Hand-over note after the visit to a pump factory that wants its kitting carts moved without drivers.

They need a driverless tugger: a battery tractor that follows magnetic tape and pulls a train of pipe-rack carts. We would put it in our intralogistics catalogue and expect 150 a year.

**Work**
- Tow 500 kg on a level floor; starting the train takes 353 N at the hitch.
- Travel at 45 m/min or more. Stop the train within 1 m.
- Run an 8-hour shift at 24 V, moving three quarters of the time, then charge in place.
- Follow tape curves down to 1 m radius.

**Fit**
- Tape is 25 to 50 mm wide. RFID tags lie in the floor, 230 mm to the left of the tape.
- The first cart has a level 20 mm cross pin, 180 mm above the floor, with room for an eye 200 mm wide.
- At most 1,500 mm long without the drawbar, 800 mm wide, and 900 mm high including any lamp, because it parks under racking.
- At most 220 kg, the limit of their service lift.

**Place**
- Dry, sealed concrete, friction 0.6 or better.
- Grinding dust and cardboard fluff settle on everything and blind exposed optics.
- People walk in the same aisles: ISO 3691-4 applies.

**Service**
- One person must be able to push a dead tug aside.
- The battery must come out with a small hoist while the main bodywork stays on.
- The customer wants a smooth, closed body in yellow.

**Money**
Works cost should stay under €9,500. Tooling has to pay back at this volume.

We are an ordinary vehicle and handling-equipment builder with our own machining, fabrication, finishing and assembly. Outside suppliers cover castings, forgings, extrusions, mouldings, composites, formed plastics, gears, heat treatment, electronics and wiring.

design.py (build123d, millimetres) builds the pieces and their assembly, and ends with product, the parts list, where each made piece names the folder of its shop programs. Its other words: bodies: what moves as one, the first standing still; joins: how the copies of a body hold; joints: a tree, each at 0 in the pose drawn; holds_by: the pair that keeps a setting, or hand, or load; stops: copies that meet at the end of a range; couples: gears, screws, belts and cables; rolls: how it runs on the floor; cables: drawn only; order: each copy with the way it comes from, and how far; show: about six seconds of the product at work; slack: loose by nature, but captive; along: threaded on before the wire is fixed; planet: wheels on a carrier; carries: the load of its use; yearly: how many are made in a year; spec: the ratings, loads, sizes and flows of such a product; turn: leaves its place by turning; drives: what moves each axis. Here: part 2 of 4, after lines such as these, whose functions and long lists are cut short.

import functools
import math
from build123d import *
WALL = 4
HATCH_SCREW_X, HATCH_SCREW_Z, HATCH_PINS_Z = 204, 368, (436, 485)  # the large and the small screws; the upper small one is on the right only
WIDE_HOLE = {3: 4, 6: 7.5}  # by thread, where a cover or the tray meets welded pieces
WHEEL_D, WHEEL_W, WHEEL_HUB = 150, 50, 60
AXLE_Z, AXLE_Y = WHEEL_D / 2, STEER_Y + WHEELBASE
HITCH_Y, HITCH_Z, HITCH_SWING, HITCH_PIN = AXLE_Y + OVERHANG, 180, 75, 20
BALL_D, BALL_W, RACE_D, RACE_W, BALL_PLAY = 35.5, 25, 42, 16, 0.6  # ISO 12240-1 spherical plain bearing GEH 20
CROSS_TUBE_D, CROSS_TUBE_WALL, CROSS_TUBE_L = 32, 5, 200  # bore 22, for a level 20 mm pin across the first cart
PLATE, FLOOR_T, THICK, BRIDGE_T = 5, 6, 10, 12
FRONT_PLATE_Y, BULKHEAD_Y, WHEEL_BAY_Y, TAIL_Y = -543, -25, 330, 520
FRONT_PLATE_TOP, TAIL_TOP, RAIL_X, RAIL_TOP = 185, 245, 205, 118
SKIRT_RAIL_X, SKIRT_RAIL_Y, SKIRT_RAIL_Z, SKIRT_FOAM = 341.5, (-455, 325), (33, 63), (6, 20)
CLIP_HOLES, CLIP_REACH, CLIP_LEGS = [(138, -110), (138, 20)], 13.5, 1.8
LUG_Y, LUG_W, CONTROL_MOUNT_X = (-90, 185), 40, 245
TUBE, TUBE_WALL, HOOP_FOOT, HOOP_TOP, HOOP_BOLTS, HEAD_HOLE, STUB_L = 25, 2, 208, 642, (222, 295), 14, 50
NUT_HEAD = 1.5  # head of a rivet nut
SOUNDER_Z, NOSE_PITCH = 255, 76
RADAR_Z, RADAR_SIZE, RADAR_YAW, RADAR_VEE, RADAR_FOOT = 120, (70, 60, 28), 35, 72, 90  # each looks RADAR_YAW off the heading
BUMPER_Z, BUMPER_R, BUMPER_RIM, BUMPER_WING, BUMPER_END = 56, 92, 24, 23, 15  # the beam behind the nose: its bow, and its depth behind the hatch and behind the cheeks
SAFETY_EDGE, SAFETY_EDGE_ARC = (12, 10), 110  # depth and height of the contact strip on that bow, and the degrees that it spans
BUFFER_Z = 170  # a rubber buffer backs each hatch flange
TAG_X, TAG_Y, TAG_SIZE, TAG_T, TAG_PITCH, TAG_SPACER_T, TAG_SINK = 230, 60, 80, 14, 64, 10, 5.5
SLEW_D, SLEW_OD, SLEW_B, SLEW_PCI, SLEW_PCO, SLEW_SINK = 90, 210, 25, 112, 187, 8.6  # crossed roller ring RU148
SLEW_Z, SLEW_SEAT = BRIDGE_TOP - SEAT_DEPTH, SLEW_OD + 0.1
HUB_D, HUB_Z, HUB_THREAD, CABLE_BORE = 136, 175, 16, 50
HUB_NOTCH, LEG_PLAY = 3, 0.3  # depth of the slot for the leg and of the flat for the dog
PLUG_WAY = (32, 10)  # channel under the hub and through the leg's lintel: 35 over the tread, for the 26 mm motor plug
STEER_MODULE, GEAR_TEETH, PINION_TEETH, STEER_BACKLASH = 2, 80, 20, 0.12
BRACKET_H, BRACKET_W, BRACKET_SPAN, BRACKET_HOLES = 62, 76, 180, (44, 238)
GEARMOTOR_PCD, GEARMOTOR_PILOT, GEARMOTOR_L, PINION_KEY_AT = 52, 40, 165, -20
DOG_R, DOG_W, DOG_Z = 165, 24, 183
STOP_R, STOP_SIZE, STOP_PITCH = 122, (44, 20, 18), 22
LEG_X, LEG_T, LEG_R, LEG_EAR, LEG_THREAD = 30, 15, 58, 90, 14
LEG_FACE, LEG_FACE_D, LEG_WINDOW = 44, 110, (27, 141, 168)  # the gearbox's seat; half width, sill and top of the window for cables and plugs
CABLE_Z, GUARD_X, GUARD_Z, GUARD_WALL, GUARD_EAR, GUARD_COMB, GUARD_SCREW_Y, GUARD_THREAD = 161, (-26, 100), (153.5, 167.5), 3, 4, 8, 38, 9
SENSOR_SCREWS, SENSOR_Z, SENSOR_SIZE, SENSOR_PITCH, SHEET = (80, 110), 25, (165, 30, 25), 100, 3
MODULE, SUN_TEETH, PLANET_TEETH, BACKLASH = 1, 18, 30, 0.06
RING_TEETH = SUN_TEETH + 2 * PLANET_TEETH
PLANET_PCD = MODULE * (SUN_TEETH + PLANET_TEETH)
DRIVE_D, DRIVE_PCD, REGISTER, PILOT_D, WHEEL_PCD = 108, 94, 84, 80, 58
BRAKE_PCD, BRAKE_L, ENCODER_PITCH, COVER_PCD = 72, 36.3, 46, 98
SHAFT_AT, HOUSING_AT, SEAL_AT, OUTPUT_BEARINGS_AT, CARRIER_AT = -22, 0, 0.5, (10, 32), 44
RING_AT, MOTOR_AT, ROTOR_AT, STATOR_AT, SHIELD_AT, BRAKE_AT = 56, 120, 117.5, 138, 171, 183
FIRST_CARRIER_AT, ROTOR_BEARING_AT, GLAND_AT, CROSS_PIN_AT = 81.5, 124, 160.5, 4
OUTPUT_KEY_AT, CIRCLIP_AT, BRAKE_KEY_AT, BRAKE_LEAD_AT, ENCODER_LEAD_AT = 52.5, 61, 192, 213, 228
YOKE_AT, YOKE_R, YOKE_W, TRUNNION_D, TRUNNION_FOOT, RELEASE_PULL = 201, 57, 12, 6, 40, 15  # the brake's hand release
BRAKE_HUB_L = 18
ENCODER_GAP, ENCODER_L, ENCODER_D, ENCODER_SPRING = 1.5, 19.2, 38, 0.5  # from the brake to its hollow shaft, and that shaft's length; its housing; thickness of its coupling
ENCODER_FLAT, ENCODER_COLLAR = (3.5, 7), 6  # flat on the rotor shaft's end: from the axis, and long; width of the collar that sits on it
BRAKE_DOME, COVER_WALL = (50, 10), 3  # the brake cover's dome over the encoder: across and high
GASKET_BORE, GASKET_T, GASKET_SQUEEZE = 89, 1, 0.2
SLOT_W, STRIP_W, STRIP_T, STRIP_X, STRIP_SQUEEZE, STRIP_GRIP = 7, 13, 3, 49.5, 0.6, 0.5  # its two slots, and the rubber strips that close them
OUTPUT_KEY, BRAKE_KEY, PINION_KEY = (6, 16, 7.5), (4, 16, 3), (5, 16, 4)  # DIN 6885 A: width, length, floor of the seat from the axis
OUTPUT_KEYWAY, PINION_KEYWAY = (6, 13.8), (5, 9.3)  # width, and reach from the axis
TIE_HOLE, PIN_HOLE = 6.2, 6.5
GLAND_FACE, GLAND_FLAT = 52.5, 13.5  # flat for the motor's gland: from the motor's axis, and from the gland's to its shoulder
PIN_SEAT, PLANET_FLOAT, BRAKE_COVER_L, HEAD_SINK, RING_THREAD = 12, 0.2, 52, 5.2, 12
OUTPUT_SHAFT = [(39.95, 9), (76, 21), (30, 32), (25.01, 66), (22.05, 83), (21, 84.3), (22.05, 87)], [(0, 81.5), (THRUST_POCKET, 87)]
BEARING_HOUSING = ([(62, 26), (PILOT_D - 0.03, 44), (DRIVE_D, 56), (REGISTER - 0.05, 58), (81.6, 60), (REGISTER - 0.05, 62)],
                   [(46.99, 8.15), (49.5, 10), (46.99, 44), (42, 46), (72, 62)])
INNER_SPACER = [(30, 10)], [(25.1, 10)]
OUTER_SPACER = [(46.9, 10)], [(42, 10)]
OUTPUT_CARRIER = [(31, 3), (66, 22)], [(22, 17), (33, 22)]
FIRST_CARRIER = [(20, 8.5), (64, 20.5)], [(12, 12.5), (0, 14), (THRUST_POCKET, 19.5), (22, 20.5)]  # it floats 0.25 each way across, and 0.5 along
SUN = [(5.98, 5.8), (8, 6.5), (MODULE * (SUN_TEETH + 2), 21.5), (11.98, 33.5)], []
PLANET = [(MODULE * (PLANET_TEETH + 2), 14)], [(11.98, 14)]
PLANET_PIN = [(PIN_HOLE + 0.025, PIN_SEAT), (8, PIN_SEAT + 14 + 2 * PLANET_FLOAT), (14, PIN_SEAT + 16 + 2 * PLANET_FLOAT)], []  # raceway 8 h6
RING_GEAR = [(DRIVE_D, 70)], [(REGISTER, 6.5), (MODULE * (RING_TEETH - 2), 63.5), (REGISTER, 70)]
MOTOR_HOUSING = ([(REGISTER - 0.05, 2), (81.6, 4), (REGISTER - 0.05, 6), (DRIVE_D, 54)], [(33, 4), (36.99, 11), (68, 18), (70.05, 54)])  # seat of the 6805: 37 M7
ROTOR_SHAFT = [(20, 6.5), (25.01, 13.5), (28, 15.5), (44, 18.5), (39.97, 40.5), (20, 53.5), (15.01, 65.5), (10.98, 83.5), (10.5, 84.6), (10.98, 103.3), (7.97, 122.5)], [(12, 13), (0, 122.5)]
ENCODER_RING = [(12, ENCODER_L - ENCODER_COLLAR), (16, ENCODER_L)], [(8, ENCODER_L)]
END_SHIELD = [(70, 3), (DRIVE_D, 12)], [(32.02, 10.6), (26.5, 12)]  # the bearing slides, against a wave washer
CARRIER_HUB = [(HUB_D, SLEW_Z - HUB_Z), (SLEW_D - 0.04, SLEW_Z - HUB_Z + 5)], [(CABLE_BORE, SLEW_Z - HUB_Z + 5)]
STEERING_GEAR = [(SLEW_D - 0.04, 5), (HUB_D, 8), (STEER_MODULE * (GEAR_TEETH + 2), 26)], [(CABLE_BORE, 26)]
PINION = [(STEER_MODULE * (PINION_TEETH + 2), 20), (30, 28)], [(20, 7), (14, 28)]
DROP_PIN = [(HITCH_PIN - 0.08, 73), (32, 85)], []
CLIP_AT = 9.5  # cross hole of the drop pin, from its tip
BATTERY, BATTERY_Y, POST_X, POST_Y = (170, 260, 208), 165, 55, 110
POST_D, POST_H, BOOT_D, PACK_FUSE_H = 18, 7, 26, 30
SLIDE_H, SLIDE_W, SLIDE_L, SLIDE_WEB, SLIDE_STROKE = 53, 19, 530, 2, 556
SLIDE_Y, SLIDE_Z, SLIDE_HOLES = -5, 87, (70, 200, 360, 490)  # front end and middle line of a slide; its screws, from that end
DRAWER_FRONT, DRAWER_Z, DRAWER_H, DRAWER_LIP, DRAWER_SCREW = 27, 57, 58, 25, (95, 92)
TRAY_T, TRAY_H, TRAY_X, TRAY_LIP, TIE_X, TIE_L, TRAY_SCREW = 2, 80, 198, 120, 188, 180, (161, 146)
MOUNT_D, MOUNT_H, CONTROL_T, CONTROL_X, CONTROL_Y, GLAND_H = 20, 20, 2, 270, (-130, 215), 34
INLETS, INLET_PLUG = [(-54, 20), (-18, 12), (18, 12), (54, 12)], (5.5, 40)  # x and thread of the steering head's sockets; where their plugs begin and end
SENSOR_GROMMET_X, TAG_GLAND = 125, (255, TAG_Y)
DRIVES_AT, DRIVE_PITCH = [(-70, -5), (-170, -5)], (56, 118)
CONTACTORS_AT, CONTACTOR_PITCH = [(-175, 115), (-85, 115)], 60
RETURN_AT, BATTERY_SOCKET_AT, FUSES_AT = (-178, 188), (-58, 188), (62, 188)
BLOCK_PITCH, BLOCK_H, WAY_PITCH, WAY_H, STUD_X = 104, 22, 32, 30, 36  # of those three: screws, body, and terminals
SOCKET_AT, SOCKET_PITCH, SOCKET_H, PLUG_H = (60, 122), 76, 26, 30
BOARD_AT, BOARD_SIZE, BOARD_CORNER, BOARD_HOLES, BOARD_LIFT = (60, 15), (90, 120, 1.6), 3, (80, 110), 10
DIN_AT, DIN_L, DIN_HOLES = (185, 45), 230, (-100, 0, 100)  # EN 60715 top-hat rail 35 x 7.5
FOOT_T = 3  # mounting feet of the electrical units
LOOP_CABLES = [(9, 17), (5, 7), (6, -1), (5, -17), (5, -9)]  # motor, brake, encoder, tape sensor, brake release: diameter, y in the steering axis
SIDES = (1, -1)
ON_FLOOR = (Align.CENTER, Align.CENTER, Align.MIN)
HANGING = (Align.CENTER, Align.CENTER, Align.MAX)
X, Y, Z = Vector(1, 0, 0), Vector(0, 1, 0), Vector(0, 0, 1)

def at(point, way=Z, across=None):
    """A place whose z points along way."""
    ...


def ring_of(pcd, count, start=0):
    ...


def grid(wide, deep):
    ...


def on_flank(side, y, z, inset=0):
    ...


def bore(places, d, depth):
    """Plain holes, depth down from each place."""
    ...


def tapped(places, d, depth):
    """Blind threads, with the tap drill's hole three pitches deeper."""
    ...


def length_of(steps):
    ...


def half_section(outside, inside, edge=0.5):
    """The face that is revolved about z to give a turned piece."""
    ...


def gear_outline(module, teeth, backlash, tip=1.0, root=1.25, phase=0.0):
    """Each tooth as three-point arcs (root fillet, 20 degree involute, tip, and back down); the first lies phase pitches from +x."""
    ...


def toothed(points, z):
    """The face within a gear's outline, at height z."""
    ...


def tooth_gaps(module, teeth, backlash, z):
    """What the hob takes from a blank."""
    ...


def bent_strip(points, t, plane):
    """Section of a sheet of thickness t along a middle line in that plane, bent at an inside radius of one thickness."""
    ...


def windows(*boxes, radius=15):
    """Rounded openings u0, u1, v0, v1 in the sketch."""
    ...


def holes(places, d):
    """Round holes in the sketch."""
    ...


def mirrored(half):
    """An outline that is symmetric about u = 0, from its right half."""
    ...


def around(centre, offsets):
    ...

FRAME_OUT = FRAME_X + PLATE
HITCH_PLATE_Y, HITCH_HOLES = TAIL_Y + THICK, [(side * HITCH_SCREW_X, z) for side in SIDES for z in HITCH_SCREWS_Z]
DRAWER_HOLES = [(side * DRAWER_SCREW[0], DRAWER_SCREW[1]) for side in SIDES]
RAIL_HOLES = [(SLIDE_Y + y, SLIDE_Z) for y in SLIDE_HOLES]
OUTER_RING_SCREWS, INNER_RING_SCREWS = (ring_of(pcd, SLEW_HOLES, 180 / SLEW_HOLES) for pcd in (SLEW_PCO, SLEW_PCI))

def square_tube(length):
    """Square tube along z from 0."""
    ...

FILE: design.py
def make_cross_tube():
    """The drawbar's hinge on the first cart: it pitches there but cannot yaw, so the train turns about the drop pin alone."""
    with BuildPart() as tube:
        Cylinder(CROSS_TUBE_D / 2, CROSS_TUBE_L)
        Cylinder(CROSS_TUBE_D / 2 - CROSS_TUBE_WALL, CROSS_TUBE_L, mode=Mode.SUBTRACT)
    return tube.part


def make_drop_pin():
    with BuildPart() as pin:
        revolve(half_section(*DROP_PIN, edge=1), Axis.Z)
        bore([at((HITCH_PIN, 0, CLIP_AT), X)], 4.5, 2 * HITCH_PIN)
    return pin.part


# ======================================================================== steering
LEG_THREADS = [at((-LEG_EAR, z - AXLE_Z, LEG_T / 2), -X) for z in SENSOR_SCREWS]
GUARD_SCREWS = [(side * GUARD_SCREW_Y, CABLE_Z - AXLE_Z) for side in SIDES]


def make_carrier_hub():
    """The bearing's face is finished after the leg and the dog are welded on."""
    with BuildPart() as hub:
        revolve(half_section(*CARRIER_HUB), Axis.Z)
        tapped([(x, y, SLEW_Z - HUB_Z) for x, y in INNER_RING_SCREWS], 8, HUB_THREAD)
        with Locations((LEG_X + LEG_T / 2, 0)):
            Box(LEG_T + LEG_PLAY, HUB_D, HUB_NOTCH, align=ON_FLOOR, mode=Mode.SUBTRACT)  # slot that places the leg
        with Locations((-HUB_D / 2, 0)):
            Box(2 * HUB_NOTCH, HUB_D, DOG_Z + THICK - HUB_Z, align=ON_FLOOR, mode=Mode.SUBTRACT)  # flat that clocks the dog
        Box(HUB_D, *PLUG_WAY, align=(Align.MIN, Align.CENTER, Align.MIN), mode=Mode.SUBTRACT)
    return hub.part


def make_carrier_leg():
    """Its origin is on the wheel's axis; x points to the rear and y up. The gearbox's seat and bore are cut after welding."""
    top, (half, sill, lintel) = HUB_Z + HUB_NOTCH - AXLE_Z, LEG_WINDOW
    with BuildPart() as leg:
        with BuildSketch():
            Circle(LEG_R)
            Polygon((LEG_R, 0), (LEG_R, top - 12), (LEG_R - 12, top), (12 - LEG_R, top), (-LEG_EAR, SENSOR_SCREWS[1] - AXLE_Z + 15),
                    (-LEG_EAR, SENSOR_SCREWS[0] - AXLE_Z - 15), (0, SENSOR_SCREWS[0] - AXLE_Z - 15), align=None)
            holes([(0, 0)], PILOT_D)
            holes(ring_of(DRIVE_PCD, 6), 6.6)
            windows((-half, half, sill - AXLE_Z, lintel - AXLE_Z), radius=3)
            with Locations((0, top)):
                Rectangle(PLUG_WAY[0], 2 * (top - (CABLE_Z - AXLE_Z)), mode=Mode.SUBTRACT)
        extrude(amount=LEG_T)
        bore([(0, 0, LEG_T)], LEG_FACE_D, LEG_X + LEG_T - LEG_FACE)
        tapped([(x, y, LEG_T) for x, y in GUARD_SCREWS], 4, GUARD_THREAD)
        tapped(LEG_THREADS, 6, LEG_THREAD)
    return leg.part


def make_steering_dog():
    with BuildPart() as dog:
        with BuildSketch(), Locations((HUB_NOTCH - HUB_D / 2, 0)):
            Rectangle(DOG_R - HUB_D / 2 + HUB_NOTCH, DOG_W, align=(Align.MAX, Align.CENTER))
        extrude(amount=THICK)
    return dog.part


def make_cable_guard():
    """A trough that lines the leg's window and carries the cables over the tread; it slides in under them once their plugs are threaded. Its origin is on the steering axis, at floor height."""
    (near, far), (low, high), half = GUARD_X, GUARD_Z, LEG_WINDOW[0] - 0.5
    lying = (Align.MIN, Align.CENTER, Align.MIN)
    with BuildPart() as guard:
        with Locations((near, 0, low)):
            Box(far - near, 2 * half, high - low, align=lying)
        chamfer(guard.edges().filter_by(Axis.X).group_by(Axis.Z)[-1], 1.5)
        with Locations((LEG_X + LEG_T, 0, low)):
            Box(GUARD_EAR, 2 * GUARD_SCREW_Y + 14, high - low, align=lying)
        with Locations((near, 0, low + GUARD_WALL)):
            Box(far - near - GUARD_COMB, 2 * (half - GUARD_WALL), high - low, align=lying, mode=Mode.SUBTRACT)
        bore([at((LEG_X + LEG_T, y, CABLE_Z), -X) for y, _ in GUARD_SCREWS], 4.5, GUARD_EAR)
        # The end wall is a comb that grips each cable; the release cable's sheath stops in it, and only its wire goes on
        for (d, y), depth in zip(LOOP_CABLES, [GUARD_COMB] * 4 + [GUARD_COMB / 2]):
            bore([at((far - GUARD_COMB, y, CABLE_Z), -X)], d, depth)
            with Locations((far - GUARD_COMB, y, CABLE_Z)):
                Box(GUARD_COMB, 0.8 * d if depth == GUARD_COMB else 2.5, high - low, align=lying, mode=Mode.SUBTRACT)
        bore([at((far, LOOP_CABLES[4][1], CABLE_Z), X)], 2.5, GUARD_COMB)
    return guard.part


def make_stop_block():
    with BuildPart() as block:
        Box(*STOP_SIZE, align=HANGING)
        bore([(side * STOP_PITCH / 2, 0, 0) for side in SIDES], 8, STOP_SIZE[2])
    return block.part


def make_steering_gear():
    (_, _), (_, foot), (_, top) = STEERING_GEAR[0]
    with BuildPart() as gear:
        revolve(half_section(*STEERING_GEAR), Axis.Z)
        extrude(tooth_gaps(STEER_MODULE, GEAR_TEETH, STEER_BACKLASH, foot), top - foot, dir=Z, mode=Mode.SUBTRACT)
        bore([(x, y, top) for x, y in INNER_RING_SCREWS], 9, top)
    return gear.part


def keyway(width, reach, length):
    """A hub's keyway toward +x, to DIN 6885."""
    Box(reach, width, length, align=(Align.MIN, Align.CENTER, Align.MIN), mode=Mode.SUBTRACT)


def key_seat(width, length, floor, middle):
    """A shaft's key seat toward +x, to DIN 6885."""
    with BuildSketch(Plane((floor, 0, middle), x_dir=Z, z_dir=X)) as seat:
        SlotOverall(length, width)
    return seat.sketch


def make_steering_pinion():
    with BuildPart() as pinion:
        revolve(half_section(*PINION), Axis.Z)
        extrude(tooth_gaps(STEER_MODULE, PINION_TEETH, STEER_BACKLASH, 0), PINION[0][0][1], dir=Z, mode=Mode.SUBTRACT)
        keyway(*PINION_KEYWAY, length_of(PINION))
    return pinion.part


def make_motor_bracket():
    leg, low, high, toe = (BRACKET_SPAN + PLATE) / 2, PLATE / 2, BRACKET_H - PLATE / 2, BRACKET_HOLES[1] / 2 + 14
    with BuildPart() as bracket:
        extrude(bent_strip([(-toe, low), (-leg, low), (-leg, high), (leg, high), (leg, low), (toe, low)], PLATE, Plane.YZ), BRACKET_W / 2, both=True)
        bore([(0, 0, BRACKET_H)], GEARMOTOR_PILOT + 0.5, PLATE)
        bore([(x, y, BRACKET_H) for x, y in ring_of(GEARMOTOR_PCD, 4, 45)], 5.5, PLATE)
        with BuildSketch(), Locations(*grid(*BRACKET_HOLES)):
            SlotOverall(11, 6.6)  # the slots set the backlash
        extrude(amount=PLATE, mode=Mode.SUBTRACT)
    return bracket.part


def make_sensor_bracket():
    """Its origin is in line with the leg's front edge, straight ahead of the steering axis and at floor height."""
    low, top, half = SENSOR_Z + SENSOR_SIZE[2] + SHEET / 2, SENSOR_SCREWS[1] + 12, SENSOR_PITCH / 2 + 12
    with BuildPart() as bracket:
        extrude(bent_strip([(-SHEET / 2, top), (-SHEET / 2, low), (-SENSOR_SIZE[1] - 10, low)], SHEET, Plane.YZ), half, both=True)
        with BuildSketch(Plane.XZ):
            Polygon((-half, low + 18), (LEG_X - 8, top), (-half, top), align=None)
        extrude(amount=SHEET, mode=Mode.SUBTRACT)
        bore([at((LEG_X + LEG_T / 2, 0, z), Y) for z in SENSOR_SCREWS], 6.6, SHEET)
        bore([(side * SENSOR_PITCH / 2, -SENSOR_SIZE[1] / 2 - 10, low + SHEET / 2) for side in SIDES], 4.5, SHEET)
    return bracket.part


# ======================================================================== traction drive
TIE_SCREWS, PLANET_SEATS = ring_of(DRIVE_PCD, 6, 30), ring_of(PLANET_PCD, 3, 60)
COVER_BOSSES = ring_of(COVER_PCD, 2, 60) + ring_of(COVER_PCD, 2, 120)
# What passes through the brake cover's slot toward +x and toward -x: station and diameter
COVER_PASSES = {1: [(YOKE_AT, TRUNNION_D), (BRAKE_LEAD_AT, LOOP_CABLES[1][0]), (ENCODER_LEAD_AT, LOOP_CABLES[2][0])], -1: [(YOKE_AT, TRUNNION_D)]}
STRIP_L = {side: passes[-1][0] - BRAKE_AT + 5.5 for side, passes in COVER_PASSES.items()}
COVER_RIM = GASKET_T - GASKET_SQUEEZE  # from the end shield
RING_OUTLINE = gear_outline(MODULE, RING_TEETH, -BACKLASH, tip=1.25, root=1.05, phase=0.5)  # of the broach


def root_radius(piece, d, z):
    """Rounds the corner between a journal and its shoulder, against cracks in the quench."""
    fillet([e for e in piece.edges().filter_by(GeomType.CIRCLE) if abs(2 * e.radius - d) + abs(e.arc_center.Z - z) < 0.01], 0.5)


def make_output_shaft():
    with BuildPart() as shaft:
        revolve(half_section(*OUTPUT_SHAFT), Axis.Z)
        bore([(x, y, OUTPUT_SHAFT[0][1][1]) for x, y in ring_of(WHEEL_PCD, 6)], 8, OUTPUT_SHAFT[0][1][1])
        extrude(key_seat(*OUTPUT_KEY, OUTPUT_KEY_AT - SHAFT_AT), 6, mode=Mode.SUBTRACT)
    return shaft.part


def make_bearing_housing():
    with BuildPart() as housing:
        revolve(half_section(*BEARING_HOUSING), Axis.Z)
        bore([(x, y, RING_AT) for x, y in ring_of(DRIVE_PCD, 6)], 6, RING_AT)
        bore([(x, y, RING_AT) for x, y in TIE_SCREWS], 5.5, RING_AT)
        bore([(x, y, LEG_FACE + HEAD_SINK) for x, y in TIE_SCREWS], 10, HEAD_SINK)
    return housing.part


def make_inner_spacer():
    with BuildPart() as spacer:
        revolve(half_section(*INNER_SPACER, edge=0.3), Axis.Z)
    return spacer.part


def make_outer_spacer():
    with BuildPart() as spacer:
        revolve(half_section(*OUTER_SPACER, edge=0.3), Axis.Z)
    return spacer.part


def make_output_carrier():
    """Pressed on 0.05 tight: at the loosest its fit carries 100 N m against the peak of 64, and the key only backs it."""
    top = length_of(OUTPUT_CARRIER)
    with BuildPart() as carrier:
        revolve(half_section(*OUTPUT_CARRIER), Axis.Z)
        bore([(x, y, top) for x, y in PLANET_SEATS], PIN_HOLE, top)
        keyway(*OUTPUT_KEYWAY, top)
    return carrier.part


def make_first_carrier():
    top = length_of(FIRST_CARRIER)
    with BuildPart() as carrier:
        revolve(half_section(*FIRST_CARRIER), Axis.Z)
        bore([(x, y, top) for x, y in PLANET_SEATS], PIN_HOLE, top)
        bore([at((15, 0, CROSS_PIN_AT), X)], 4, 30)
    return carrier.part


def make_sun_gear():
    _, (_, foot), (_, top), (shank, _) = SUN[0]
    with BuildPart() as sun:
        revolve(half_section(*SUN, edge=0.3), Axis.Z)
        root_radius(sun, shank, top)
        extrude(tooth_gaps(MODULE, SUN_TEETH, BACKLASH, foot), top - foot, dir=Z, mode=Mode.SUBTRACT)
        bore([at((15, 0, top + CROSS_PIN_AT), X)], 4, 30)
    return sun.part


def make_planet_gear():
    with BuildPart() as planet:
        revolve(half_section(*PLANET, edge=0.3), Axis.Z)
        extrude(tooth_gaps(MODULE, PLANET_TEETH, BACKLASH, 0), length_of(PLANET), dir=Z, mode=Mode.SUBTRACT)
    return planet.part


def make_planet_pin():
    with BuildPart() as pin:
        revolve(half_section(*PLANET_PIN, edge=0.3), Axis.Z)
        root_radius(pin, *PLANET_PIN[0][1])
    return pin.part


def make_ring_gear():
    top = length_of(RING_GEAR)
    with BuildPart() as ring:
        revolve(half_section(*RING_GEAR), Axis.Z)
        extrude(toothed(RING_OUTLINE, 0), top, dir=Z, mode=Mode.SUBTRACT)
        tapped([at((x, y, z), way) for x, y in TIE_SCREWS for z, way in ((0, -Z), (top, Z))], 5, RING_THREAD)
    return ring.part


def make_motor_housing():
    top = length_of(MOTOR_HOUSING)
    with BuildPart() as housing:
        revolve(half_section(*MOTOR_HOUSING), Axis.Z)
        bore([(x, y, top) for x, y in TIE_SCREWS], TIE_HOLE, top)
        bore([at((DRIVE_D / 2, 0, GLAND_AT - MOTOR_AT), X)], 16, DRIVE_D / 4)  # M16 x 1.5 for the gland
        with Locations((GLAND_FACE, 0, GLAND_AT - MOTOR_AT - GLAND_FLAT)):
            Box(DRIVE_D, DRIVE_D, top, align=(Align.MIN, Align.CENTER, Align.MIN), mode=Mode.SUBTRACT)  # its flat runs out at the end, to leave room for a spanner
    return housing.part


def make_rotor_shaft():
    """The brake's hub is keyed on between a shoulder and a circlip."""
    with BuildPart() as shaft:
        revolve(half_section(*ROTOR_SHAFT), Axis.Z)
        bore([at((15, 0, CROSS_PIN_AT), X)], 4, 30)
        extrude(key_seat(*BRAKE_KEY, BRAKE_KEY_AT - ROTOR_AT), 4, mode=Mode.SUBTRACT)
        with Locations((ENCODER_FLAT[0], 0, length_of(ROTOR_SHAFT))):
            Box(10, 10, ENCODER_FLAT[1], align=(Align.MIN, Align.CENTER, Align.MAX), mode=Mode.SUBTRACT)  # drives the encoder's D-shaped bore
    return shaft.part


def make_end_shield():
    """Its outer face is the brake's friction face."""
    top = length_of(END_SHIELD)
    with BuildPart() as shield:
        revolve(half_section(*END_SHIELD), Axis.Z)
        bore([(x, y, top) for x, y in TIE_SCREWS], 5.5, top)
        bore([(x, y, top) for x, y in TIE_SCREWS], 10, HEAD_SINK)
        bore([(x, y, top) for x, y in ring_of(BRAKE_PCD, 3) + COVER_BOSSES], 4, top)
    return shield.part


def make_brake_cover():
    """Its origin is on the end shield. Both slots are open to the rim, so that it comes off past the leads and the release yoke's trunnions; a channel behind each holds its seal."""
    (dome, rise), lying = BRAKE_DOME, (Align.MIN, Align.CENTER)
    with BuildPart() as cover:
        Cylinder(DRIVE_D / 2, BRAKE_COVER_L, align=ON_FLOOR)
        Cylinder(dome / 2, BRAKE_COVER_L + rise, align=ON_FLOOR)
        fillet(cover.edges().filter_by(GeomType.CIRCLE).filter_by(lambda e: e.arc_center.Z > 1), 2)
        with BuildSketch() as hollow:
            Circle(DRIVE_D / 2 - COVER_WALL)
            holes(COVER_BOSSES, 8.4)  # bosses of the screws
            with PolarLocations(STRIP_X - STRIP_T / 2 - 2, 2):
                Rectangle(10, STRIP_W + 5, align=lying, mode=Mode.SUBTRACT)  # backs of the channels
            fillet([v for v in hollow.vertices() if abs(v.Y) > 1], 1.5)
        extrude(amount=BRAKE_COVER_L - COVER_WALL, mode=Mode.SUBTRACT)
        Cylinder(dome / 2 - COVER_WALL, BRAKE_COVER_L + rise - COVER_WALL, align=ON_FLOOR, mode=Mode.SUBTRACT)
        bore([(x, y, BRAKE_COVER_L) for x, y in COVER_BOSSES], 4.5, BRAKE_COVER_L)
        for side, passes in COVER_PASSES.items():
            with BuildSketch(Plane.YZ.offset(side * DRIVE_D / 2)):
                SlotCenterToCenter(2 * (passes[-1][0] - BRAKE_AT), SLOT_W, rotation=90)
            extrude(amount=-side * 10, mode=Mode.SUBTRACT)
            with Locations((side * STRIP_X, 0)):
                Box(STRIP_T - STRIP_SQUEEZE, STRIP_W + 0.4, STRIP_L[side], align=ON_FLOOR, mode=Mode.SUBTRACT)
        split(bisect_by=Plane.XY.offset(COVER_RIM))
    return cover.part


def make_cover_gasket():
    """Drawn at its free thickness; the brake cover's rim presses it in by a fifth."""
    with BuildPart() as gasket:
        with BuildSketch():
            Circle(DRIVE_D / 2)
            holes([(0, 0)], GASKET_BORE)
            holes(COVER_BOSSES, 4.2)
        extrude(amount=GASKET_T)
    return gasket.part


def slot_seal(side):
    """A rubber strip that the cover's channel squeezes. It is slit from its foot to its last hole, and closes again round all that passes. y runs from the end shield."""
    passes, foot = COVER_PASSES[side], COVER_RIM
    with BuildPart() as strip:
        with BuildSketch():
            with Locations((0, foot)):
                Rectangle(STRIP_W, STRIP_L[side] - foot, align=(Align.CENTER, Align.MIN))
            for station, d in passes:
                holes([(0, station - BRAKE_AT)], d - STRIP_GRIP)
            Rectangle(0.2, passes[-1][0] - BRAKE_AT, align=(Align.CENTER, Align.MIN), mode=Mode.SUBTRACT)
        extrude(amount=STRIP_T / 2, both=True)
    return strip.part


def make_lead_seal():
    return slot_seal(1)


def make_trunnion_seal():
    return slot_seal(-1)


# ======================================================================== battery drawer, tray and controls
TRAY_HOLES = [(side * TRAY_SCREW[0], BATTERY_Y + TRAY_SCREW[1]) for side in SIDES]
DRAWER_X = RAIL_X - SLIDE_W  # outer faces of its walls


def make_battery_drawer():
    """Runs on two telescopic slides to their end stops, where the pack stands clear of the shell and a hoist takes it by its eyes.

    Its underside is z = 0. The front lip places the tray, and the rear one carries the hitch plate.
    """
    t = SHEET
    wall, front, back = DRAWER_X - t / 2, DRAWER_FRONT + t / 2, HITCH_PLATE_Y - t / 2
    with BuildPart() as drawer:
        extrude(bent_strip(mirrored([(wall, DRAWER_H), (wall, t / 2)]), t, Plane.XZ.offset(-front - 2.5 * t)), back - front - 5 * t, dir=Y)
        extrude(bent_strip([(front, DRAWER_LIP), (front, t / 2), (back, t / 2), (back, DRAWER_H)], t, Plane.YZ), wall - 2.5 * t, both=True)
        with BuildSketch(), Locations((0, (TRAY_HOLES[0][1] + HITCH_PLATE_Y) / 2)):
            RectangleRounded(280, 130, 15)
        extrude(amount=t, mode=Mode.SUBTRACT)
        bore([(x, y, t) for x, y in TRAY_HOLES], 8.7, t)  # self-clinching nuts M6
        bore([at((side * DRAWER_X, y, z - DRAWER_Z), X * side) for side in SIDES for y, z in RAIL_HOLES], 8.7, t)
        bore([at((x, HITCH_PLATE_Y, z - DRAWER_Z), Y) for x, z in DRAWER_HOLES], 10, t)
    return drawer.part


def make_battery_tray():
    t, half = TRAY_T, BATTERY[1] / 2
    wall, lip = BATTERY[0] + 1.5 * t, half + 1.5 * t
    with BuildPart() as tray:
        extrude(bent_strip(mirrored([(TRAY_X, TRAY_H - t / 2), (wall, TRAY_H - t / 2), (wall, t / 2)]), t, Plane.XZ), half - 3, both=True)
        extrude(bent_strip([(-lip, 25), (-lip, t / 2), (lip, t / 2), (lip, 25)], t, Plane.YZ), TRAY_LIP, both=True)
        with BuildSketch(), Locations(*[(side * (TRAY_SCREW[0] - 6), half) for side in SIDES]):
            RectangleRounded(28, 54, 3)  # tongues for the two screws that hold the tray in the drawer
        extrude(amount=t)
        bore([(side * TRAY_SCREW[0], TRAY_SCREW[1], t) for side in SIDES], WIDE_HOLE[6], t)
        bore([(side * TIE_X, 0, TRAY_H) for side in SIDES], 8.7, t)
    return tray.part


def make_battery_clamp():
    with BuildPart() as clamp:
        add(square_tube(2 * TRAY_X))
        bore([at((TUBE / 2, 0, TRAY_X + side * TIE_X), X) for side in SIDES], 6.6, TUBE)
    return clamp.part


def make_tag_spacer():
    with BuildPart() as spacer:
        with BuildSketch():
            RectangleRounded(TAG_SIZE + 10, TAG_SIZE + 10, 6)
            holes(grid(TAG_PITCH, TAG_PITCH), 7.5)
            holes([(0, 0)], 16)  # the reader's lead goes straight up
        extrude(amount=TAG_SPACER_T)
    return spacer.part


CONTROL_MOUNTS = [(side * CONTROL_MOUNT_X, y) for y in LUG_Y for side in SIDES]
BOARD_POSTS = around(BOARD_AT, grid(*BOARD_HOLES))
DIN_SCREWS = [(DIN_AT[0], DIN_AT[1] + y) for y in DIN_HOLES]
UNIT_SCREWS = [*(p for centre in DRIVES_AT for p in around(centre, grid(*DRIVE_PITCH))),
               *((x, y + side * CONTACTOR_PITCH / 2) for x, y in CONTACTORS_AT for side in SIDES),
               *((x + side * BLOCK_PITCH / 2, y) for x, y in (FUSES_AT, RETURN_AT, BATTERY_SOCKET_AT) for side in SIDES),
               *((SOCKET_AT[0] + side * SOCKET_PITCH / 2, SOCKET_AT[1]) for side in SIDES)]


def make_control_plate():
    """Its upper face is z = 0."""
    t, (front, back) = CONTROL_T, CONTROL_Y
    with BuildPart() as plate:
        extrude(bent_strip([(front + t / 2, GLAND_H + 22), (front + t / 2, -t / 2), (back - t / 2, -t / 2), (back - t / 2, 14)], t, Plane.YZ), CONTROL_X, both=True)
        bore(CONTROL_MOUNTS, 6.6, t)
        bore(UNIT_SCREWS + DIN_SCREWS, 5.4, t)  # self-clinching nuts M4
        bore(BOARD_POSTS, 4.2, t)  # self-clinching standoffs M3
        bore([TAG_GLAND], 12.3, t)
        for x, d in (*((x, thread + 0.3) for x, thread in INLETS), (SENSOR_GROMMET_X, 25)):
            bore([at((x, front, GLAND_H), -Y)], d, t)
    return plate.part


def make_interface_board():
    with BuildPart() as board:
        with BuildSketch():
            RectangleRounded(*BOARD_SIZE[:2], BOARD_CORNER)
            holes(grid(*BOARD_HOLES), 3.2)
        extrude(amount=BOARD_SIZE[2])
    return board.part


# ======================================================================== standard parts
HEADS = {"ISO4762": {3: (5.5, 3, 2.5), 4: (7, 4, 3), 5: (8.5, 5, 4), 6: (10, 6, 5), 8: (13, 8, 6), 10: (16, 10, 8), 12: (18, 12, 10)},
         "ISO7380": {3: (5.7, 1.65, 2), 4: (7.6, 2.2, 2.5), 6: (10.5, 3.3, 4), 8: (14, 4.4, 5)}}  # diameter, height, socket
NUTS = {"ISO7040 M6": (6, 10, 5.2, 7), "ISO7040 M8": (8, 13, 6.8, 9.2), "ISO7040 M12": (12, 18, 10.8, 14.4), "ISO4035 M12x1": (12, 18, 6, 6),
        "DIN929 M6": (6, 11, 5, 5), "DIN929 M8": (8, 14, 6.5, 6.5)}  # thread, across flats, hexagon, height
BEARINGS = {"6005": (25, 32, 47, 12), "6805": (25, 28.8, 37, 7), "6002": (15, 20.4, 32, 9)}  # bore, inner ring, outside, width
CIRCLIPS = {22: (21, 4.2, 2.8, 3.6, 2, 1.2), 11: (10.5, 3.3, 1.8, 2.4, 1.5, 1)}  # by shaft: groove, lug, width, gap, hole, thickness


def hexagon(across_flats, z=0):
    with BuildSketch(Plane.XY.offset(z)) as sketch:
        RegularPolygon(across_flats / 2, 6, major_radius=False)
    return sketch.sketch

@functools.cache
def make_screw(name):
    standard, size = name.split()
    d, length = map(int, size[1:].split("x"))
    with BuildPart() as screw:
        Cylinder(d / 2, length, align=HANGING)
        chamfer(screw.edges().sort_by(Axis.Z)[0], 0.1 * d)
        if standard == "ISO4017":
            extrude(hexagon(1.5 * d), 0.625 * d)
        else:
            across, high, socket = HEADS[standard][d]
            with BuildSketch(Plane.XZ):
                with BuildLine():
                    if standard == "ISO4762":
                        Polyline((0, high), (0, 0), (across / 2, 0), (across / 2, 0.9 * high), (0.45 * across, high), close=True)
                    else:
                        Polyline((0.65 * socket, high), (0, high), (0, 0), (across / 2, 0), (across / 2, 0.15 * high))
                        RadiusArc((across / 2, 0.15 * high), (0.65 * socket, high), -0.55 * across)
                make_face()
            revolve(axis=Axis.Z)
            extrude(hexagon(socket, high), -0.55 * high, mode=Mode.SUBTRACT)
    return screw.part


@functools.cache
def make_nut(d, across_flats, hexagon_height, height):
    with BuildPart() as nut:
        extrude(hexagon(across_flats), hexagon_height)
        Cylinder(0.45 * across_flats, height, align=ON_FLOOR)
        bore([(0, 0, height)], d, height)
    return nut.part


@functools.cache
def make_round(outside, inside=(), z=0):
    """A bought piece that is round, from its steps (diameter, up to which length), starting at height z."""
    with BuildPart() as piece:
        revolve(Pos(0, 0, z) * half_section(outside, inside, edge=0.1), Axis.Z)
    return piece.part


def make_washer(hole, across, t):
    return make_round(((across, t),), ((hole, t),))


@functools.cache
def make_rivet_nut(length):
    """M6 as set, swollen into its 9 mm hole, with its head on z = 0."""
    # The fold behind the sheet is left off
    with BuildPart() as nut:
        Cylinder(6.5, NUT_HEAD, align=ON_FLOOR)
        Cylinder(4.53, length - NUT_HEAD, align=HANGING)
        chamfer(nut.faces().sort_by(Axis.Z)[0].edges(), 0.4)
        bore([(0, 0, NUT_HEAD)], 6, length)
    return nut.part


def make_clinch_nut(d, shank, across, high):
    return make_round(((shank, 0.9), (across, 0.9 + high)), ((d, 0.9 + high),), -0.9)


@functools.cache
def make_gland(d, across_flats, high, cable):
    with BuildPart() as gland:
        revolve(Pos(0, 0, -8) * half_section([(d, 13.5), (1.1 * across_flats, high + 4), (d, high + 8)], []), Axis.Z)
        extrude(hexagon(across_flats), 3.5)
        bore([(0, 0, high)], cable, high + 8)
    return gland.part


@functools.cache
def make_grommet(hole, cable, flange, panel):
    """The panel reaches down from z = 0."""
    with BuildPart() as grommet:
        with Locations((0, 0, 1), (0, 0, -panel - 1)):
            Cylinder(flange / 2, 2)
        fillet(grommet.edges(), 0.8)
        Cylinder(hole / 2, panel, align=HANGING)
        bore([(0, 0, 2)], cable, panel + 4)
        fillet(grommet.edges().filter_by(GeomType.CIRCLE).filter_by(lambda e: abs(e.radius - cable / 2) < 0.01), 0.4)
    return grommet.part


def raceway(size):
    # The row of balls that keeps the two rings together, drawn as a bead on the outer ring
    d, ring, _, width = BEARINGS[size]
    return Pos(0, 0, width / 2) * Solid.make_torus(ring / 2 + 0.1 * (ring - d), 0.3 * (ring - d))


@functools.cache
def make_inner_ring(size):
    d, ring, _, width = BEARINGS[size]
    with BuildPart() as inner:
        add(make_round(((ring, width),), ((d, width),)))
        add(raceway(size), mode=Mode.SUBTRACT)
    return inner.part


@functools.cache
def make_outer_ring(size):
    _, ring, od, width = BEARINGS[size]
    with BuildPart() as outer:
        Cylinder(od / 2, width, align=ON_FLOOR)
        bore([(0, 0, 0.3), (0, 0, width)], od - 0.45 * (od - ring), 0.3)  # the seals are set back
        bore([(0, 0, width)], ring, width)
        add(raceway(size))
    return outer.part


NEEDLE_BEARING_BORE = 8  # shaft diameter, inside the needles
NEEDLE_BEARING_OD = 12  # outside diameter, once pressed in
NEEDLE_BEARING_L = 10  # width
NEEDLE_BEARING_NEEDLE = 1.5  # needle diameter
NEEDLE_BEARING_N = 15  # needles
NEEDLE_BEARING_WALL = 0.5  # cup wall


def make_needle_bearing_cup():
    with BuildPart() as cup:
        Cylinder(NEEDLE_BEARING_OD / 2, NEEDLE_BEARING_L)
        fillet(cup.edges().filter_by(GeomType.CIRCLE), 0.8 * NEEDLE_BEARING_WALL)  # drawn and rolled over
        Cylinder(NEEDLE_BEARING_OD / 2 - NEEDLE_BEARING_WALL, NEEDLE_BEARING_L - 2 * NEEDLE_BEARING_WALL, mode=Mode.SUBTRACT)
        Cylinder(NEEDLE_BEARING_BORE / 2 + 0.2 * NEEDLE_BEARING_NEEDLE, NEEDLE_BEARING_L, mode=Mode.SUBTRACT)  # the lips keep the cage in
    return Pos(0, 0, NEEDLE_BEARING_L / 2) * cup.part


def make_needle_bearing_needles():
    middle, room = (NEEDLE_BEARING_BORE + NEEDLE_BEARING_NEEDLE) / 2, NEEDLE_BEARING_L - 2 * NEEDLE_BEARING_WALL
    with BuildPart() as needles:
        Cylinder(middle + 0.25 * NEEDLE_BEARING_NEEDLE, room - 0.2)  # the cage
        Cylinder(middle - 0.2 * NEEDLE_BEARING_NEEDLE, room, mode=Mode.SUBTRACT)
        with PolarLocations(middle, NEEDLE_BEARING_N):
            Cylinder(NEEDLE_BEARING_NEEDLE / 2 - 0.01, room - 0.4 * NEEDLE_BEARING_NEEDLE - 0.6)
    return Pos(0, 0, NEEDLE_BEARING_L / 2) * needles.part


WAVE_WASHER_OD = 31.6  # outer diameter
WAVE_WASHER_ID = 26.4  # inner diameter
WAVE_WASHER_T = 0.4  # sheet thickness
WAVE_WASHER_HIGH = 1.6  # working height, as drawn


def wave_washer_helper(radius):
    turns = [math.radians(10 * i) for i in range(36)]
    wave = (WAVE_WASHER_HIGH - WAVE_WASHER_T) / 2
    return Edge.make_spline([(radius * math.cos(a), radius * math.sin(a), wave + wave * math.cos(3 * a)) for a in turns], periodic=True)


def make_wave_washer_washer():
    with BuildPart() as washer:
        sheet = Face.make_surface_from_curves(wave_washer_helper(WAVE_WASHER_ID / 2), wave_washer_helper(WAVE_WASHER_OD / 2))  # the waved underside
        extrude(sheet, amount=WAVE_WASHER_T, dir=(0, 0, 1))
    return washer.part


def make_shaft_circlip(size):
    """DIN 471, in its groove."""
    groove, lug, width, gap, hole, t = CIRCLIPS[size]
    inner, across = groove / 2, gap / 2 + hole
    with BuildPart() as ring:
        with BuildSketch() as flat:
            with Locations((0, 0.2 * width)):
                Circle(inner + 0.8 * width)
            with Locations(*[(side * across, -0.6 * inner) for side in SIDES]):
                Rectangle(2 * hole, inner + lug, align=(Align.CENTER, Align.MAX))
            Circle(inner + lug, mode=Mode.INTERSECT)
            Circle(inner, mode=Mode.SUBTRACT)
            Rectangle(gap, inner + 2 * lug, align=(Align.CENTER, Align.MAX), mode=Mode.SUBTRACT)
            fillet(flat.vertices(), 0.15 * width)
            holes([(side * across, -math.sqrt((inner + lug - hole) ** 2 - across**2)) for side in SIDES], hole)
        extrude(amount=t)
    return ring.part


def make_bore_circlip():
    """DIN 472 47 x 1.75, in its groove."""
    outer, lug, width, gap, hole = 24.75, 6.4, 4.4, 7.3, 2.5
    reach, across = outer - lug + hole, gap / 2 + hole
    turn = math.asin(across / reach)
    with BuildPart() as ring:
        with BuildSketch() as flat:
            Circle(outer + width)
            holes([(0, -0.2 * width)], 2 * outer - 1.6 * width)
            with Locations(Rot(0, 0, math.degrees(turn)) * Pos(-gap / 4, -outer)):
                Rectangle(2 * hole + gap / 2, 2 * lug)
            mirror(about=Plane.YZ)
            Circle(outer, mode=Mode.INTERSECT)
            Rectangle(gap, 2 * outer, align=(Align.CENTER, Align.MAX), mode=Mode.SUBTRACT)
            fillet(flat.vertices(), 0.2 * width)
            holes([(side * across, -reach * math.cos(turn)) for side in SIDES], hole)
        extrude(amount=1.75)
    return ring.part


def make_key(width, length):
    """DIN 6885 A, lying along x on z = 0."""
    with BuildPart() as key:
        with BuildSketch():
            SlotOverall(length, width)
        extrude(amount=width)
        chamfer(key.faces().filter_by(Plane.XY).edges(), 0.3 if width > 4 else 0.2)
    return key.part


def make_hitch_ball():
    with BuildPart() as ball:
        Sphere(BALL_D / 2)
        Box(BALL_D, BALL_D, BALL_W, mode=Mode.INTERSECT)
        Cylinder(HITCH_PIN / 2, BALL_W, mode=Mode.SUBTRACT)
    return ball.part


def make_hitch_race():
    with BuildPart() as race:
        Cylinder(RACE_D / 2, RACE_W)
        chamfer(race.edges().filter_by(GeomType.CIRCLE), 0.6)
        Sphere(BALL_D / 2 + 0.03, mode=Mode.SUBTRACT)
    return race.part


def make_eye_nut():
    """DIN 582 M6."""
    with BuildPart() as nut:
        with Locations((0, 0, 18)):
            Torus(14, 4, rotation=(0, 90, 0))
        split(bisect_by=Plane.XY.offset(4))
        Cylinder(10, 8.5, align=ON_FLOOR)
        bore([(0, 0, 10)], 6, 10)
    return nut.part


def make_set_screw(d, length):
    with BuildPart() as screw:
        Cylinder(d / 2, length, align=HANGING)
        chamfer(screw.edges().sort_by(Axis.Z)[0], 0.12 * d)
        extrude(hexagon(d / 2), -d, mode=Mode.SUBTRACT)
    return screw.part


@functools.cache
def make_inlet(d):
    """A round panel socket: its thread goes through the panel, under z = 0."""
    with BuildPart() as inlet:
        revolve(Pos(0, 0, -8) * half_section([(d, 24)], []), Axis.Z)
        extrude(hexagon(d + 5), 3.5)
    return inlet.part


def make_inlet_plug(d):
    near, far = INLET_PLUG
    return make_round(((d + 6, 16), (d + 2, far - near)), ((d, 10.5), (0, far - near)), near)


def make_o_ring():
    with BuildPart() as ring:
        Torus(41.25, 0.75)
    return ring.part


def make_shaft_seal():
    with BuildPart() as seal:
        with BuildSketch(Plane.XZ):
            Polygon((23.5, 0), (23.5, 7), (21.5, 7), (21.5, 2), (17.5, 2), (17, 6), (16, 6), (15, 4.6), (15, 4), (16, 0), align=None)
        revolve(axis=Axis.Z)
    return seal.part


def make_r_clip():
    grip, loop, bend, y = 12.05, 9.6, 8, 12.8
    x = math.sqrt((grip + bend) ** 2 - y**2)
    back = -x - math.sqrt((bend + loop) ** 2 - (y - loop) ** 2)
    f, g, tip = loop / (loop + bend), grip / (grip + bend), 76 + back - loop
    with BuildPart() as clip:
        with BuildLine() as wire:
            Line((tip, 0), (back, 0))
            a = TangentArc((back, 0), (back + f * (-x - back), loop + f * (y - loop)), tangent=(-1, 0))
            b = TangentArc(a @ 1, (-g * x, g * y), tangent=a % 1)
            c = TangentArc(b @ 1, (g * x, g * y), tangent=b % 1)
            TangentArc(c @ 1, (x + 0.77 * bend, y - 0.64 * bend), tangent=c % 1)
        with BuildSketch(Plane((tip, 0, 0), z_dir=-X)):
            Circle(2)
        sweep(path=wire.line)
    return clip.part


def make_clip_band():
    """P-clip for a 12 mm bundle that runs along y."""
    t, loop, bend, end = 0.8, 7.9, 1.9, 19.5
    middle, upper = loop + t / 2, 1.5 * t + 0.2
    fall = math.degrees(math.asin((middle - upper - bend) / (loop + bend)))
    knee = (loop + bend) * math.cos(math.radians(fall))
    with BuildPart() as band:
        with BuildLine(Plane.XZ) as path:
            Line((end, t / 2), (0, t / 2))
            CenterArc((0, middle), loop, -90, -270 - fall)
            CenterArc((knee, upper + bend), bend, 180 - fall, 90 + fall)
            Line((knee, upper), (end, upper))
        with BuildSketch(Plane((end, 0, t / 2), x_dir=Y, z_dir=-X)):
            Rectangle(12, t)
        sweep(path=path.line)
        bore([(CLIP_REACH, 0, 5)], 5.3, 5)
        fillet(band.edges().filter_by(Axis.Z).group_by(Axis.X)[-1], 4.8)
    return band.part


def make_clip_liner():
    with BuildPart() as liner:
        with BuildSketch(Plane.YZ) as channel:
            with Locations((0, 0.75)):
                Rectangle(14.4, 3.1)
            with Locations((0, 0.4)):
                Rectangle(12.1, 0.9, mode=Mode.SUBTRACT)
            with Locations((0, -0.5)):
                Rectangle(8, 1.2, mode=Mode.SUBTRACT)
        extrude(amount=5.93)
        revolve(channel.sketch, axis=Axis((0, 0, 8.3), Y), revolution_arc=289)
        split(bisect_by=Plane.XY)
    return liner.part


# ======================================================================== bought units
MOUNT_X = FRAME_OUT + TUBE + NUT_HEAD


def mount_seat(side, y, z):
    return at((side * MOUNT_X, y, z), (side, 0, 0), Z)


def mount_top(z):
    """Where the shell bears on a mount at that height, as the mount sees it."""
    return mount_seat(1, 0, z).inverse() * on_flank(1, 0, z, WALL)


def buffer_seat(side):
    return at((side * HATCH_SCREW_X, FRONT_PLATE_Y, BUFFER_Z), -Y, X)


def make_buffer(top):
    """As fitted: a stud below z = 0, and rubber up to top."""
    with BuildPart() as buffer:
        Cylinder(MOUNT_D / 2, top.position.Z + 2, align=ON_FLOOR)
        split(bisect_by=Plane(top), keep=Keep.BOTTOM)
        Cylinder(3, 18, align=HANGING)
    return buffer.part


def make_rubber_mount(top):
    """A buffer with a tapped plate at top."""
    with BuildPart() as mount:
        add(make_buffer(top))
        bore([top], 6, 8)
    return mount.part


def make_safety_edge():
    """As stuck on the bumper beam's bow: the nose gives 2 mm, and then presses its two contact strips together."""
    deep, high = SAFETY_EDGE
    with BuildPart() as edge:
        with BuildSketch(Plane.XZ.rotated((0, 0, -90 - SAFETY_EDGE_ARC / 2))) as section:
            with Locations((BUMPER_R, 0)):
                Rectangle(deep, high, align=Align.MIN)
            fillet(section.vertices().group_by(Axis.X)[-1], 4)
        revolve(axis=Axis.Z, revolution_arc=SAFETY_EDGE_ARC)
    return edge.part


def make_slide(outer):
    """A member of a telescopic slide, shut; it lies along y, against the rail at x = 0."""
    half, web, race = SLIDE_H / 2, SLIDE_WEB, [(13, 16), (11, 14), (9, 16), (7, 16)]
    section = [(0, half), (15, half), (15, 16), *race, (7, half - web), (web, half - web)] if outer else [(SLIDE_W, 16), *race, (7, 12), (SLIDE_W - web, 12)]
    with BuildPart() as member:
        with BuildSketch(Plane.XZ):
            Polygon(*[(-u, v) for u, v in section], *[(-u, -v) for u, v in section[::-1]], align=None)
        extrude(amount=SLIDE_L, dir=Y)
        bore([at((0 if outer else web - SLIDE_W, y, 0), X) for y in SLIDE_HOLES], 6.6, web)
    return member.part


def make_skirt_foam():
    """Drawn at its free thickness; the skirt presses it in by a third."""
    with BuildPart() as foam:
        Box(SKIRT_FOAM[0], SKIRT_RAIL_Y[1] - SKIRT_RAIL_Y[0], SKIRT_FOAM[1], align=(Align.MIN, Align.CENTER, Align.MIN))
    return foam.part


def make_tread():
    with BuildPart() as tread:
        with Locations((0, 0, WHEEL_HUB / 2)):
            Cylinder(WHEEL_D / 2, WHEEL_W)
            fillet(tread.edges().filter_by(GeomType.CIRCLE), 3)
            Cylinder(WHEEL_D / 2 - 10, WHEEL_W, mode=Mode.SUBTRACT)
    return tread.part


def make_drive_wheel():
    with BuildPart() as wheel:
        revolve(Pos(0, 0, -WHEEL_W / 2) * half_section([(WHEEL_D - 20, WHEEL_W)], [(40, 12), (WHEEL_D - 36, WHEEL_W)]), Axis.Z)
        bore(ring_of(WHEEL_PCD, 6), 9, WHEEL_W)
    return wheel.part


def make_rear_wheel():
    with BuildPart() as wheel:
        with Locations((0, 0, WHEEL_HUB / 2)):
            Cylinder(WHEEL_D / 2 - 10, WHEEL_W)
            Cylinder(WHEEL_D / 2 - 16, WHEEL_W, mode=Mode.SUBTRACT)
            Cylinder(WHEEL_D / 2 - 15, 6)  # web
            with PolarLocations(43.75, 6):
                Box(32.5, 4.8, 35)  # ribs
            Cylinder(28.5, WHEEL_HUB - 1)
            Cylinder(21.5, WHEEL_HUB, mode=Mode.SUBTRACT)
        bore([(0, 0, WHEEL_HUB), (0, 0, 14.5)], 47, 14.5)
    return wheel.part


def make_rear_wheel_bearings():
    """Two 6204 and the tube between their inner rings."""
    with BuildPart() as bearings:
        with Locations((0, 0, 7.5), (0, 0, WHEEL_HUB - 7.5)):
            Cylinder(23.5, 13.4)
            Cylinder(21, 14, mode=Mode.SUBTRACT)
            Cylinder(21.1, 12)  # shields
        Cylinder(12.5, WHEEL_HUB, align=ON_FLOOR)
        bore([(0, 0, WHEEL_HUB)], 20, WHEEL_HUB)
    return bearings.part


def make_slewing_ring(outer):
    race, half = 73.75, SLEW_B / 2
    r, rim = (race + 0.05, SLEW_OD / 2) if outer else (race, SLEW_D / 2)
    with BuildPart() as ring:
        with BuildSketch(Plane.XZ):
            Polygon((rim, 0), (r, 0), (r, half - 7), (r + 7, half), (r, half + 7), (r, SLEW_B), (rim, SLEW_B), align=None)
        revolve(axis=Axis.Z)
        screws = [(x, y, SLEW_B) for x, y in (OUTER_RING_SCREWS if outer else INNER_RING_SCREWS)]
        bore(screws, 9, SLEW_B)
        bore(screws, 14, SLEW_SINK)
    return ring.part


def make_steering_gearmotor():
    """Planetary head, brushless motor and encoder, standing on z = 0."""
    with BuildPart() as motor:
        revolve(Pos(0, 0, -4) * half_section([(GEARMOTOR_PILOT, 4), (62, 74), (50, GEARMOTOR_L + 4)], [(18.1, 30), (0, GEARMOTOR_L + 4)]), Axis.Z)
        with BuildSketch(Plane.XY.offset(70)):
            RectangleRounded(57, 57, 8)
        extrude(amount=70)
        bore([(x, y, 10) for x, y in ring_of(GEARMOTOR_PCD, 4, 45)], 5, 10)
    return motor.part


def make_gearmotor_shaft():
    with BuildPart() as shaft:
        revolve(Pos(0, 0, -30.5) * half_section([(14, 20.5), (18, 56)], [(5, 14), (0, 56)]), Axis.Z)
        extrude(key_seat(*PINION_KEY, PINION_KEY_AT), 5, mode=Mode.SUBTRACT)
    return shaft.part


def make_stator():
    with BuildPart() as stator:
        revolve(half_section([(70, 18)], [(51, 18)], edge=0.2), Axis.Z)
        with PolarLocations(25.5, 18):
            Box(2.4, 1.2, 18, align=ON_FLOOR, mode=Mode.SUBTRACT)  # slot mouths
    return stator.part


def make_windings():
    with BuildPart() as windings:
        with BuildSketch(Plane.XY.offset(-5), Plane.XY.offset(18)):
            Circle(33)
            Circle(26.8, mode=Mode.SUBTRACT)
        extrude(amount=5)
        with Locations((0, 0, -5), (0, 0, 23)), PolarLocations(30, 18):
            Box(9, 1, 7, mode=Mode.SUBTRACT)  # between the coils
    return windings.part


def make_magnet_rotor():
    with BuildPart() as rotor:
        revolve(Pos(0, 0, -2) * half_section([(49.8, 22)], [(40, 22)], edge=0.2), Axis.Z)
        with Locations((0, 0, 9)), PolarLocations(24.9, 20):
            Box(5, 0.5, 22, mode=Mode.SUBTRACT)  # between the magnets
    return rotor.part


def make_brake():
    """Coil body, armature plate and three sleeves."""
    with BuildPart() as brake:
        revolve(Pos(0, 0, 6) * half_section([(86, 5), (80, 5.2), (87, BRAKE_L - 6)], [(25, BRAKE_L - 6)]), Axis.Z)
        with Locations(*ring_of(BRAKE_PCD, 3)):
            Cylinder(4, 6, align=ON_FLOOR)
        bore([(x, y, BRAKE_L) for x, y in ring_of(BRAKE_PCD, 3)], 4.3, BRAKE_L)
        bore([(x, y, BRAKE_L) for x, y in ring_of(ENCODER_PITCH, 2, 90)], 3, 7)
        bore([at((side * TRUNNION_FOOT, 0, YOKE_AT - BRAKE_AT), (-side, 0, 0)) for side in SIDES], TRUNNION_D + 0.1, 5)
    return brake.part


def make_brake_yoke():
    """The hand release: it rocks on its trunnions and draws the armature back by two bolts inside the brake."""
    with BuildPart() as yoke:
        with BuildSketch():
            Circle(YOKE_R + SHEET)
            Circle(YOKE_R, mode=Mode.SUBTRACT)
            split(bisect_by=Plane.XZ.offset(YOKE_W / 2), keep=Keep.BOTTOM)
        extrude(amount=YOKE_W / 2, both=True)
        with Locations(*[at((side * TRUNNION_FOOT, 0, 0), (side, 0, 0)) for side in SIDES]):
            Cylinder(TRUNNION_D / 2, YOKE_R + 1 - TRUNNION_FOOT, align=ON_FLOOR)
        with Locations(at((LOOP_CABLES[4][1], YOKE_R, 0), Y)):
            Cylinder(4, CABLE_Z - AXLE_Z - YOKE_R + 5, align=ON_FLOOR)  # lever
    return yoke.part


def make_release_housing():
    """Its collar lies on the panel, at z = 0."""
    return make_round(((18, 46), (22, 60), (30, 66)), ((2.5, 15), (8.1, 66)), -60)


def make_release_handle():
    with BuildPart() as handle:
        with Locations((0, 0, 32)):
            Cylinder(7, 70, rotation=(0, 90, 0))
            fillet(handle.edges().filter_by(GeomType.CIRCLE), 3)
            Cylinder(4, 77, align=HANGING)
    return handle.part


def make_brake_disc():
    with BuildPart() as disc:
        revolve(half_section([(62, 6), (24, BRAKE_HUB_L)], [(11, BRAKE_HUB_L)]), Axis.Z)
        keyway(4, 7.3, BRAKE_HUB_L)
    return disc.part


def make_encoder():
    """Its own two bearings centre it on its hollow shaft; a spring plate, screwed to the brake at z = 0, only keeps it from turning."""
    foot, top = ENCODER_GAP + 0.5, ENCODER_GAP + ENCODER_L - ENCODER_COLLAR - 0.5
    with BuildPart() as encoder:
        with BuildSketch():
            SlotCenterToCenter(ENCODER_PITCH, 9, rotation=90)
            holes(ring_of(ENCODER_PITCH, 2, 90), 3.4)
        extrude(amount=ENCODER_SPRING)
        Cylinder(ENCODER_D / 2 - 2, foot, align=ON_FLOOR)
        bore([(0, 0, foot)], ENCODER_D - 8, foot)
        add(make_round(((ENCODER_D, top - foot),), ((ENCODER_RING[0][0][0], top - foot),), foot))
    return encoder.part


def make_encoder_ring():
    """The encoder's hollow shaft. The bore of its collar is D-shaped, and a set screw bears on the flat."""
    with BuildPart() as ring:
        revolve(half_section(*ENCODER_RING, edge=0.3), Axis.Z)
        with Locations((ENCODER_FLAT[0] + 0.02, 0, ENCODER_L)):
            Box(1, 5, ENCODER_COLLAR, align=(Align.MIN, Align.CENTER, Align.MAX))
        bore([at((0, 0, ENCODER_L - ENCODER_COLLAR / 2), -X)], 3, 10)
    return ring.part


def make_cable_plate():
    """Round entry plate, slit to open for cables with plugs: its rib is squeezed in the gear's bore, and its lips grip the cables."""
    with BuildPart() as plate:
        revolve(Pos(0, 0, -10) * half_section([(CABLE_BORE + 0.1, 3), (CABLE_BORE + 1.5, 7), (CABLE_BORE + 0.1, 10), (CABLE_BORE + 10, 14)], []), Axis.Z)
        for d, y in LOOP_CABLES:
            bore([(0, y, 4)], d, 14)
    return plate.part


def make_tape_sensor():
    with BuildPart() as sensor:
        Box(*SENSOR_SIZE, align=HANGING)
        fillet(sensor.edges().filter_by(Axis.X), 2)
        bore([(side * SENSOR_PITCH / 2, 0, 0) for side in SIDES], 4, 9)
    return sensor.part


def make_radar():
    """Its back lies on z = 0. It sees through the plastic of the nose, which therefore needs no slot."""
    with BuildPart() as radar:
        with BuildSketch():
            RectangleRounded(24, NOSE_PITCH + 16, 5)
            holes([(0, side * NOSE_PITCH / 2) for side in SIDES], 5.5)
        extrude(amount=FOOT_T)
        with BuildSketch():
            RectangleRounded(*RADAR_SIZE[:2], 6)
        extrude(amount=RADAR_SIZE[2])
    return radar.part


def make_sounder():
    with BuildPart() as sounder:
        with BuildSketch():
            RectangleRounded(NOSE_PITCH + 16, 24, 5)
            holes([(side * NOSE_PITCH / 2, 0) for side in SIDES], 5.5)
        extrude(amount=FOOT_T)
        revolve(half_section([(56, 38)], [(0, 24), (20, 32), (46, 38)], edge=1), Axis.Z)
    return sounder.part


def make_tag_reader():
    with BuildPart() as reader:
        with BuildSketch():
            RectangleRounded(TAG_SIZE, TAG_SIZE, 6)
            holes(grid(TAG_PITCH, TAG_PITCH), 5.5)
        extrude(amount=TAG_T)
        bore([(x, y, TAG_SINK) for x, y in grid(TAG_PITCH, TAG_PITCH)], 10, TAG_SINK)
    return reader.part


def make_battery():
    wide, long, high = BATTERY
    with BuildPart() as battery:
        with BuildSketch():
            RectangleRounded(wide, long, 8)
        extrude(amount=high)
        with Locations(*[(side * POST_X, POST_Y, high) for side in SIDES]):
            Cylinder(POST_D / 2, POST_H, align=ON_FLOOR)
        bore([(side * POST_X, POST_Y, high + POST_H) for side in SIDES], 6, 12)
        with Locations((0, -60, high)), GridLocations(26, 1, 6, 1):
            Cylinder(9, 1.5, mode=Mode.SUBTRACT)  # valve caps
    return battery.part


def make_post_boot():
    return make_round(((BOOT_D, POST_H + 8), (14, POST_H + 16)), ((POST_D - 0.6, POST_H + 4), (8, POST_H + 16)))  # it stretches over the post


def make_pack_fuse():
    """Screws into the plus post, and covers it; z = 0 is the post's top."""
    with BuildPart() as fuse:
        add(make_round(((BOOT_D, PACK_FUSE_H),), ((POST_D + 1, POST_H - 1), (0, PACK_FUSE_H)), 1 - POST_H))
        Cylinder(3, 9, align=HANGING)
    return fuse.part


def make_motor_drive():
    with BuildPart() as drive:
        with BuildSketch():
            RectangleRounded(75, DRIVE_PITCH[1] + 12, 4)
            holes(grid(*DRIVE_PITCH), 4.5)
        extrude(amount=FOOT_T)
        Box(75, 104, 35, align=ON_FLOOR)
        with Locations((0, 0, 8)), GridLocations(75, 8, 2, 12):
            Box(12, 4, 27, align=ON_FLOOR, mode=Mode.SUBTRACT)  # cooling fins
        with Locations((0, -25, 35), (0, 8, 35), (0, 40, 35)):
            Box(56, 14, 10, align=ON_FLOOR)  # sockets: motor, signals, supply
    return drive.part


def make_contactor():
    with BuildPart() as contactor:
        with BuildSketch():
            RectangleRounded(44, CONTACTOR_PITCH + 12, 5)
            holes([(0, side * CONTACTOR_PITCH / 2) for side in SIDES], 4.5)
        extrude(amount=FOOT_T)
        Cylinder(23, 50, align=ON_FLOOR)
        with Locations((13, 0, 50), (-13, 0, 50)):
            Cylinder(6, 8, align=ON_FLOOR)  # main terminals
        with Locations((0, -15, 50), (0, 15, 50)):
            Box(12, 8, 8, align=ON_FLOOR)  # sockets of the coil and of the mirror contact
    return contactor.part
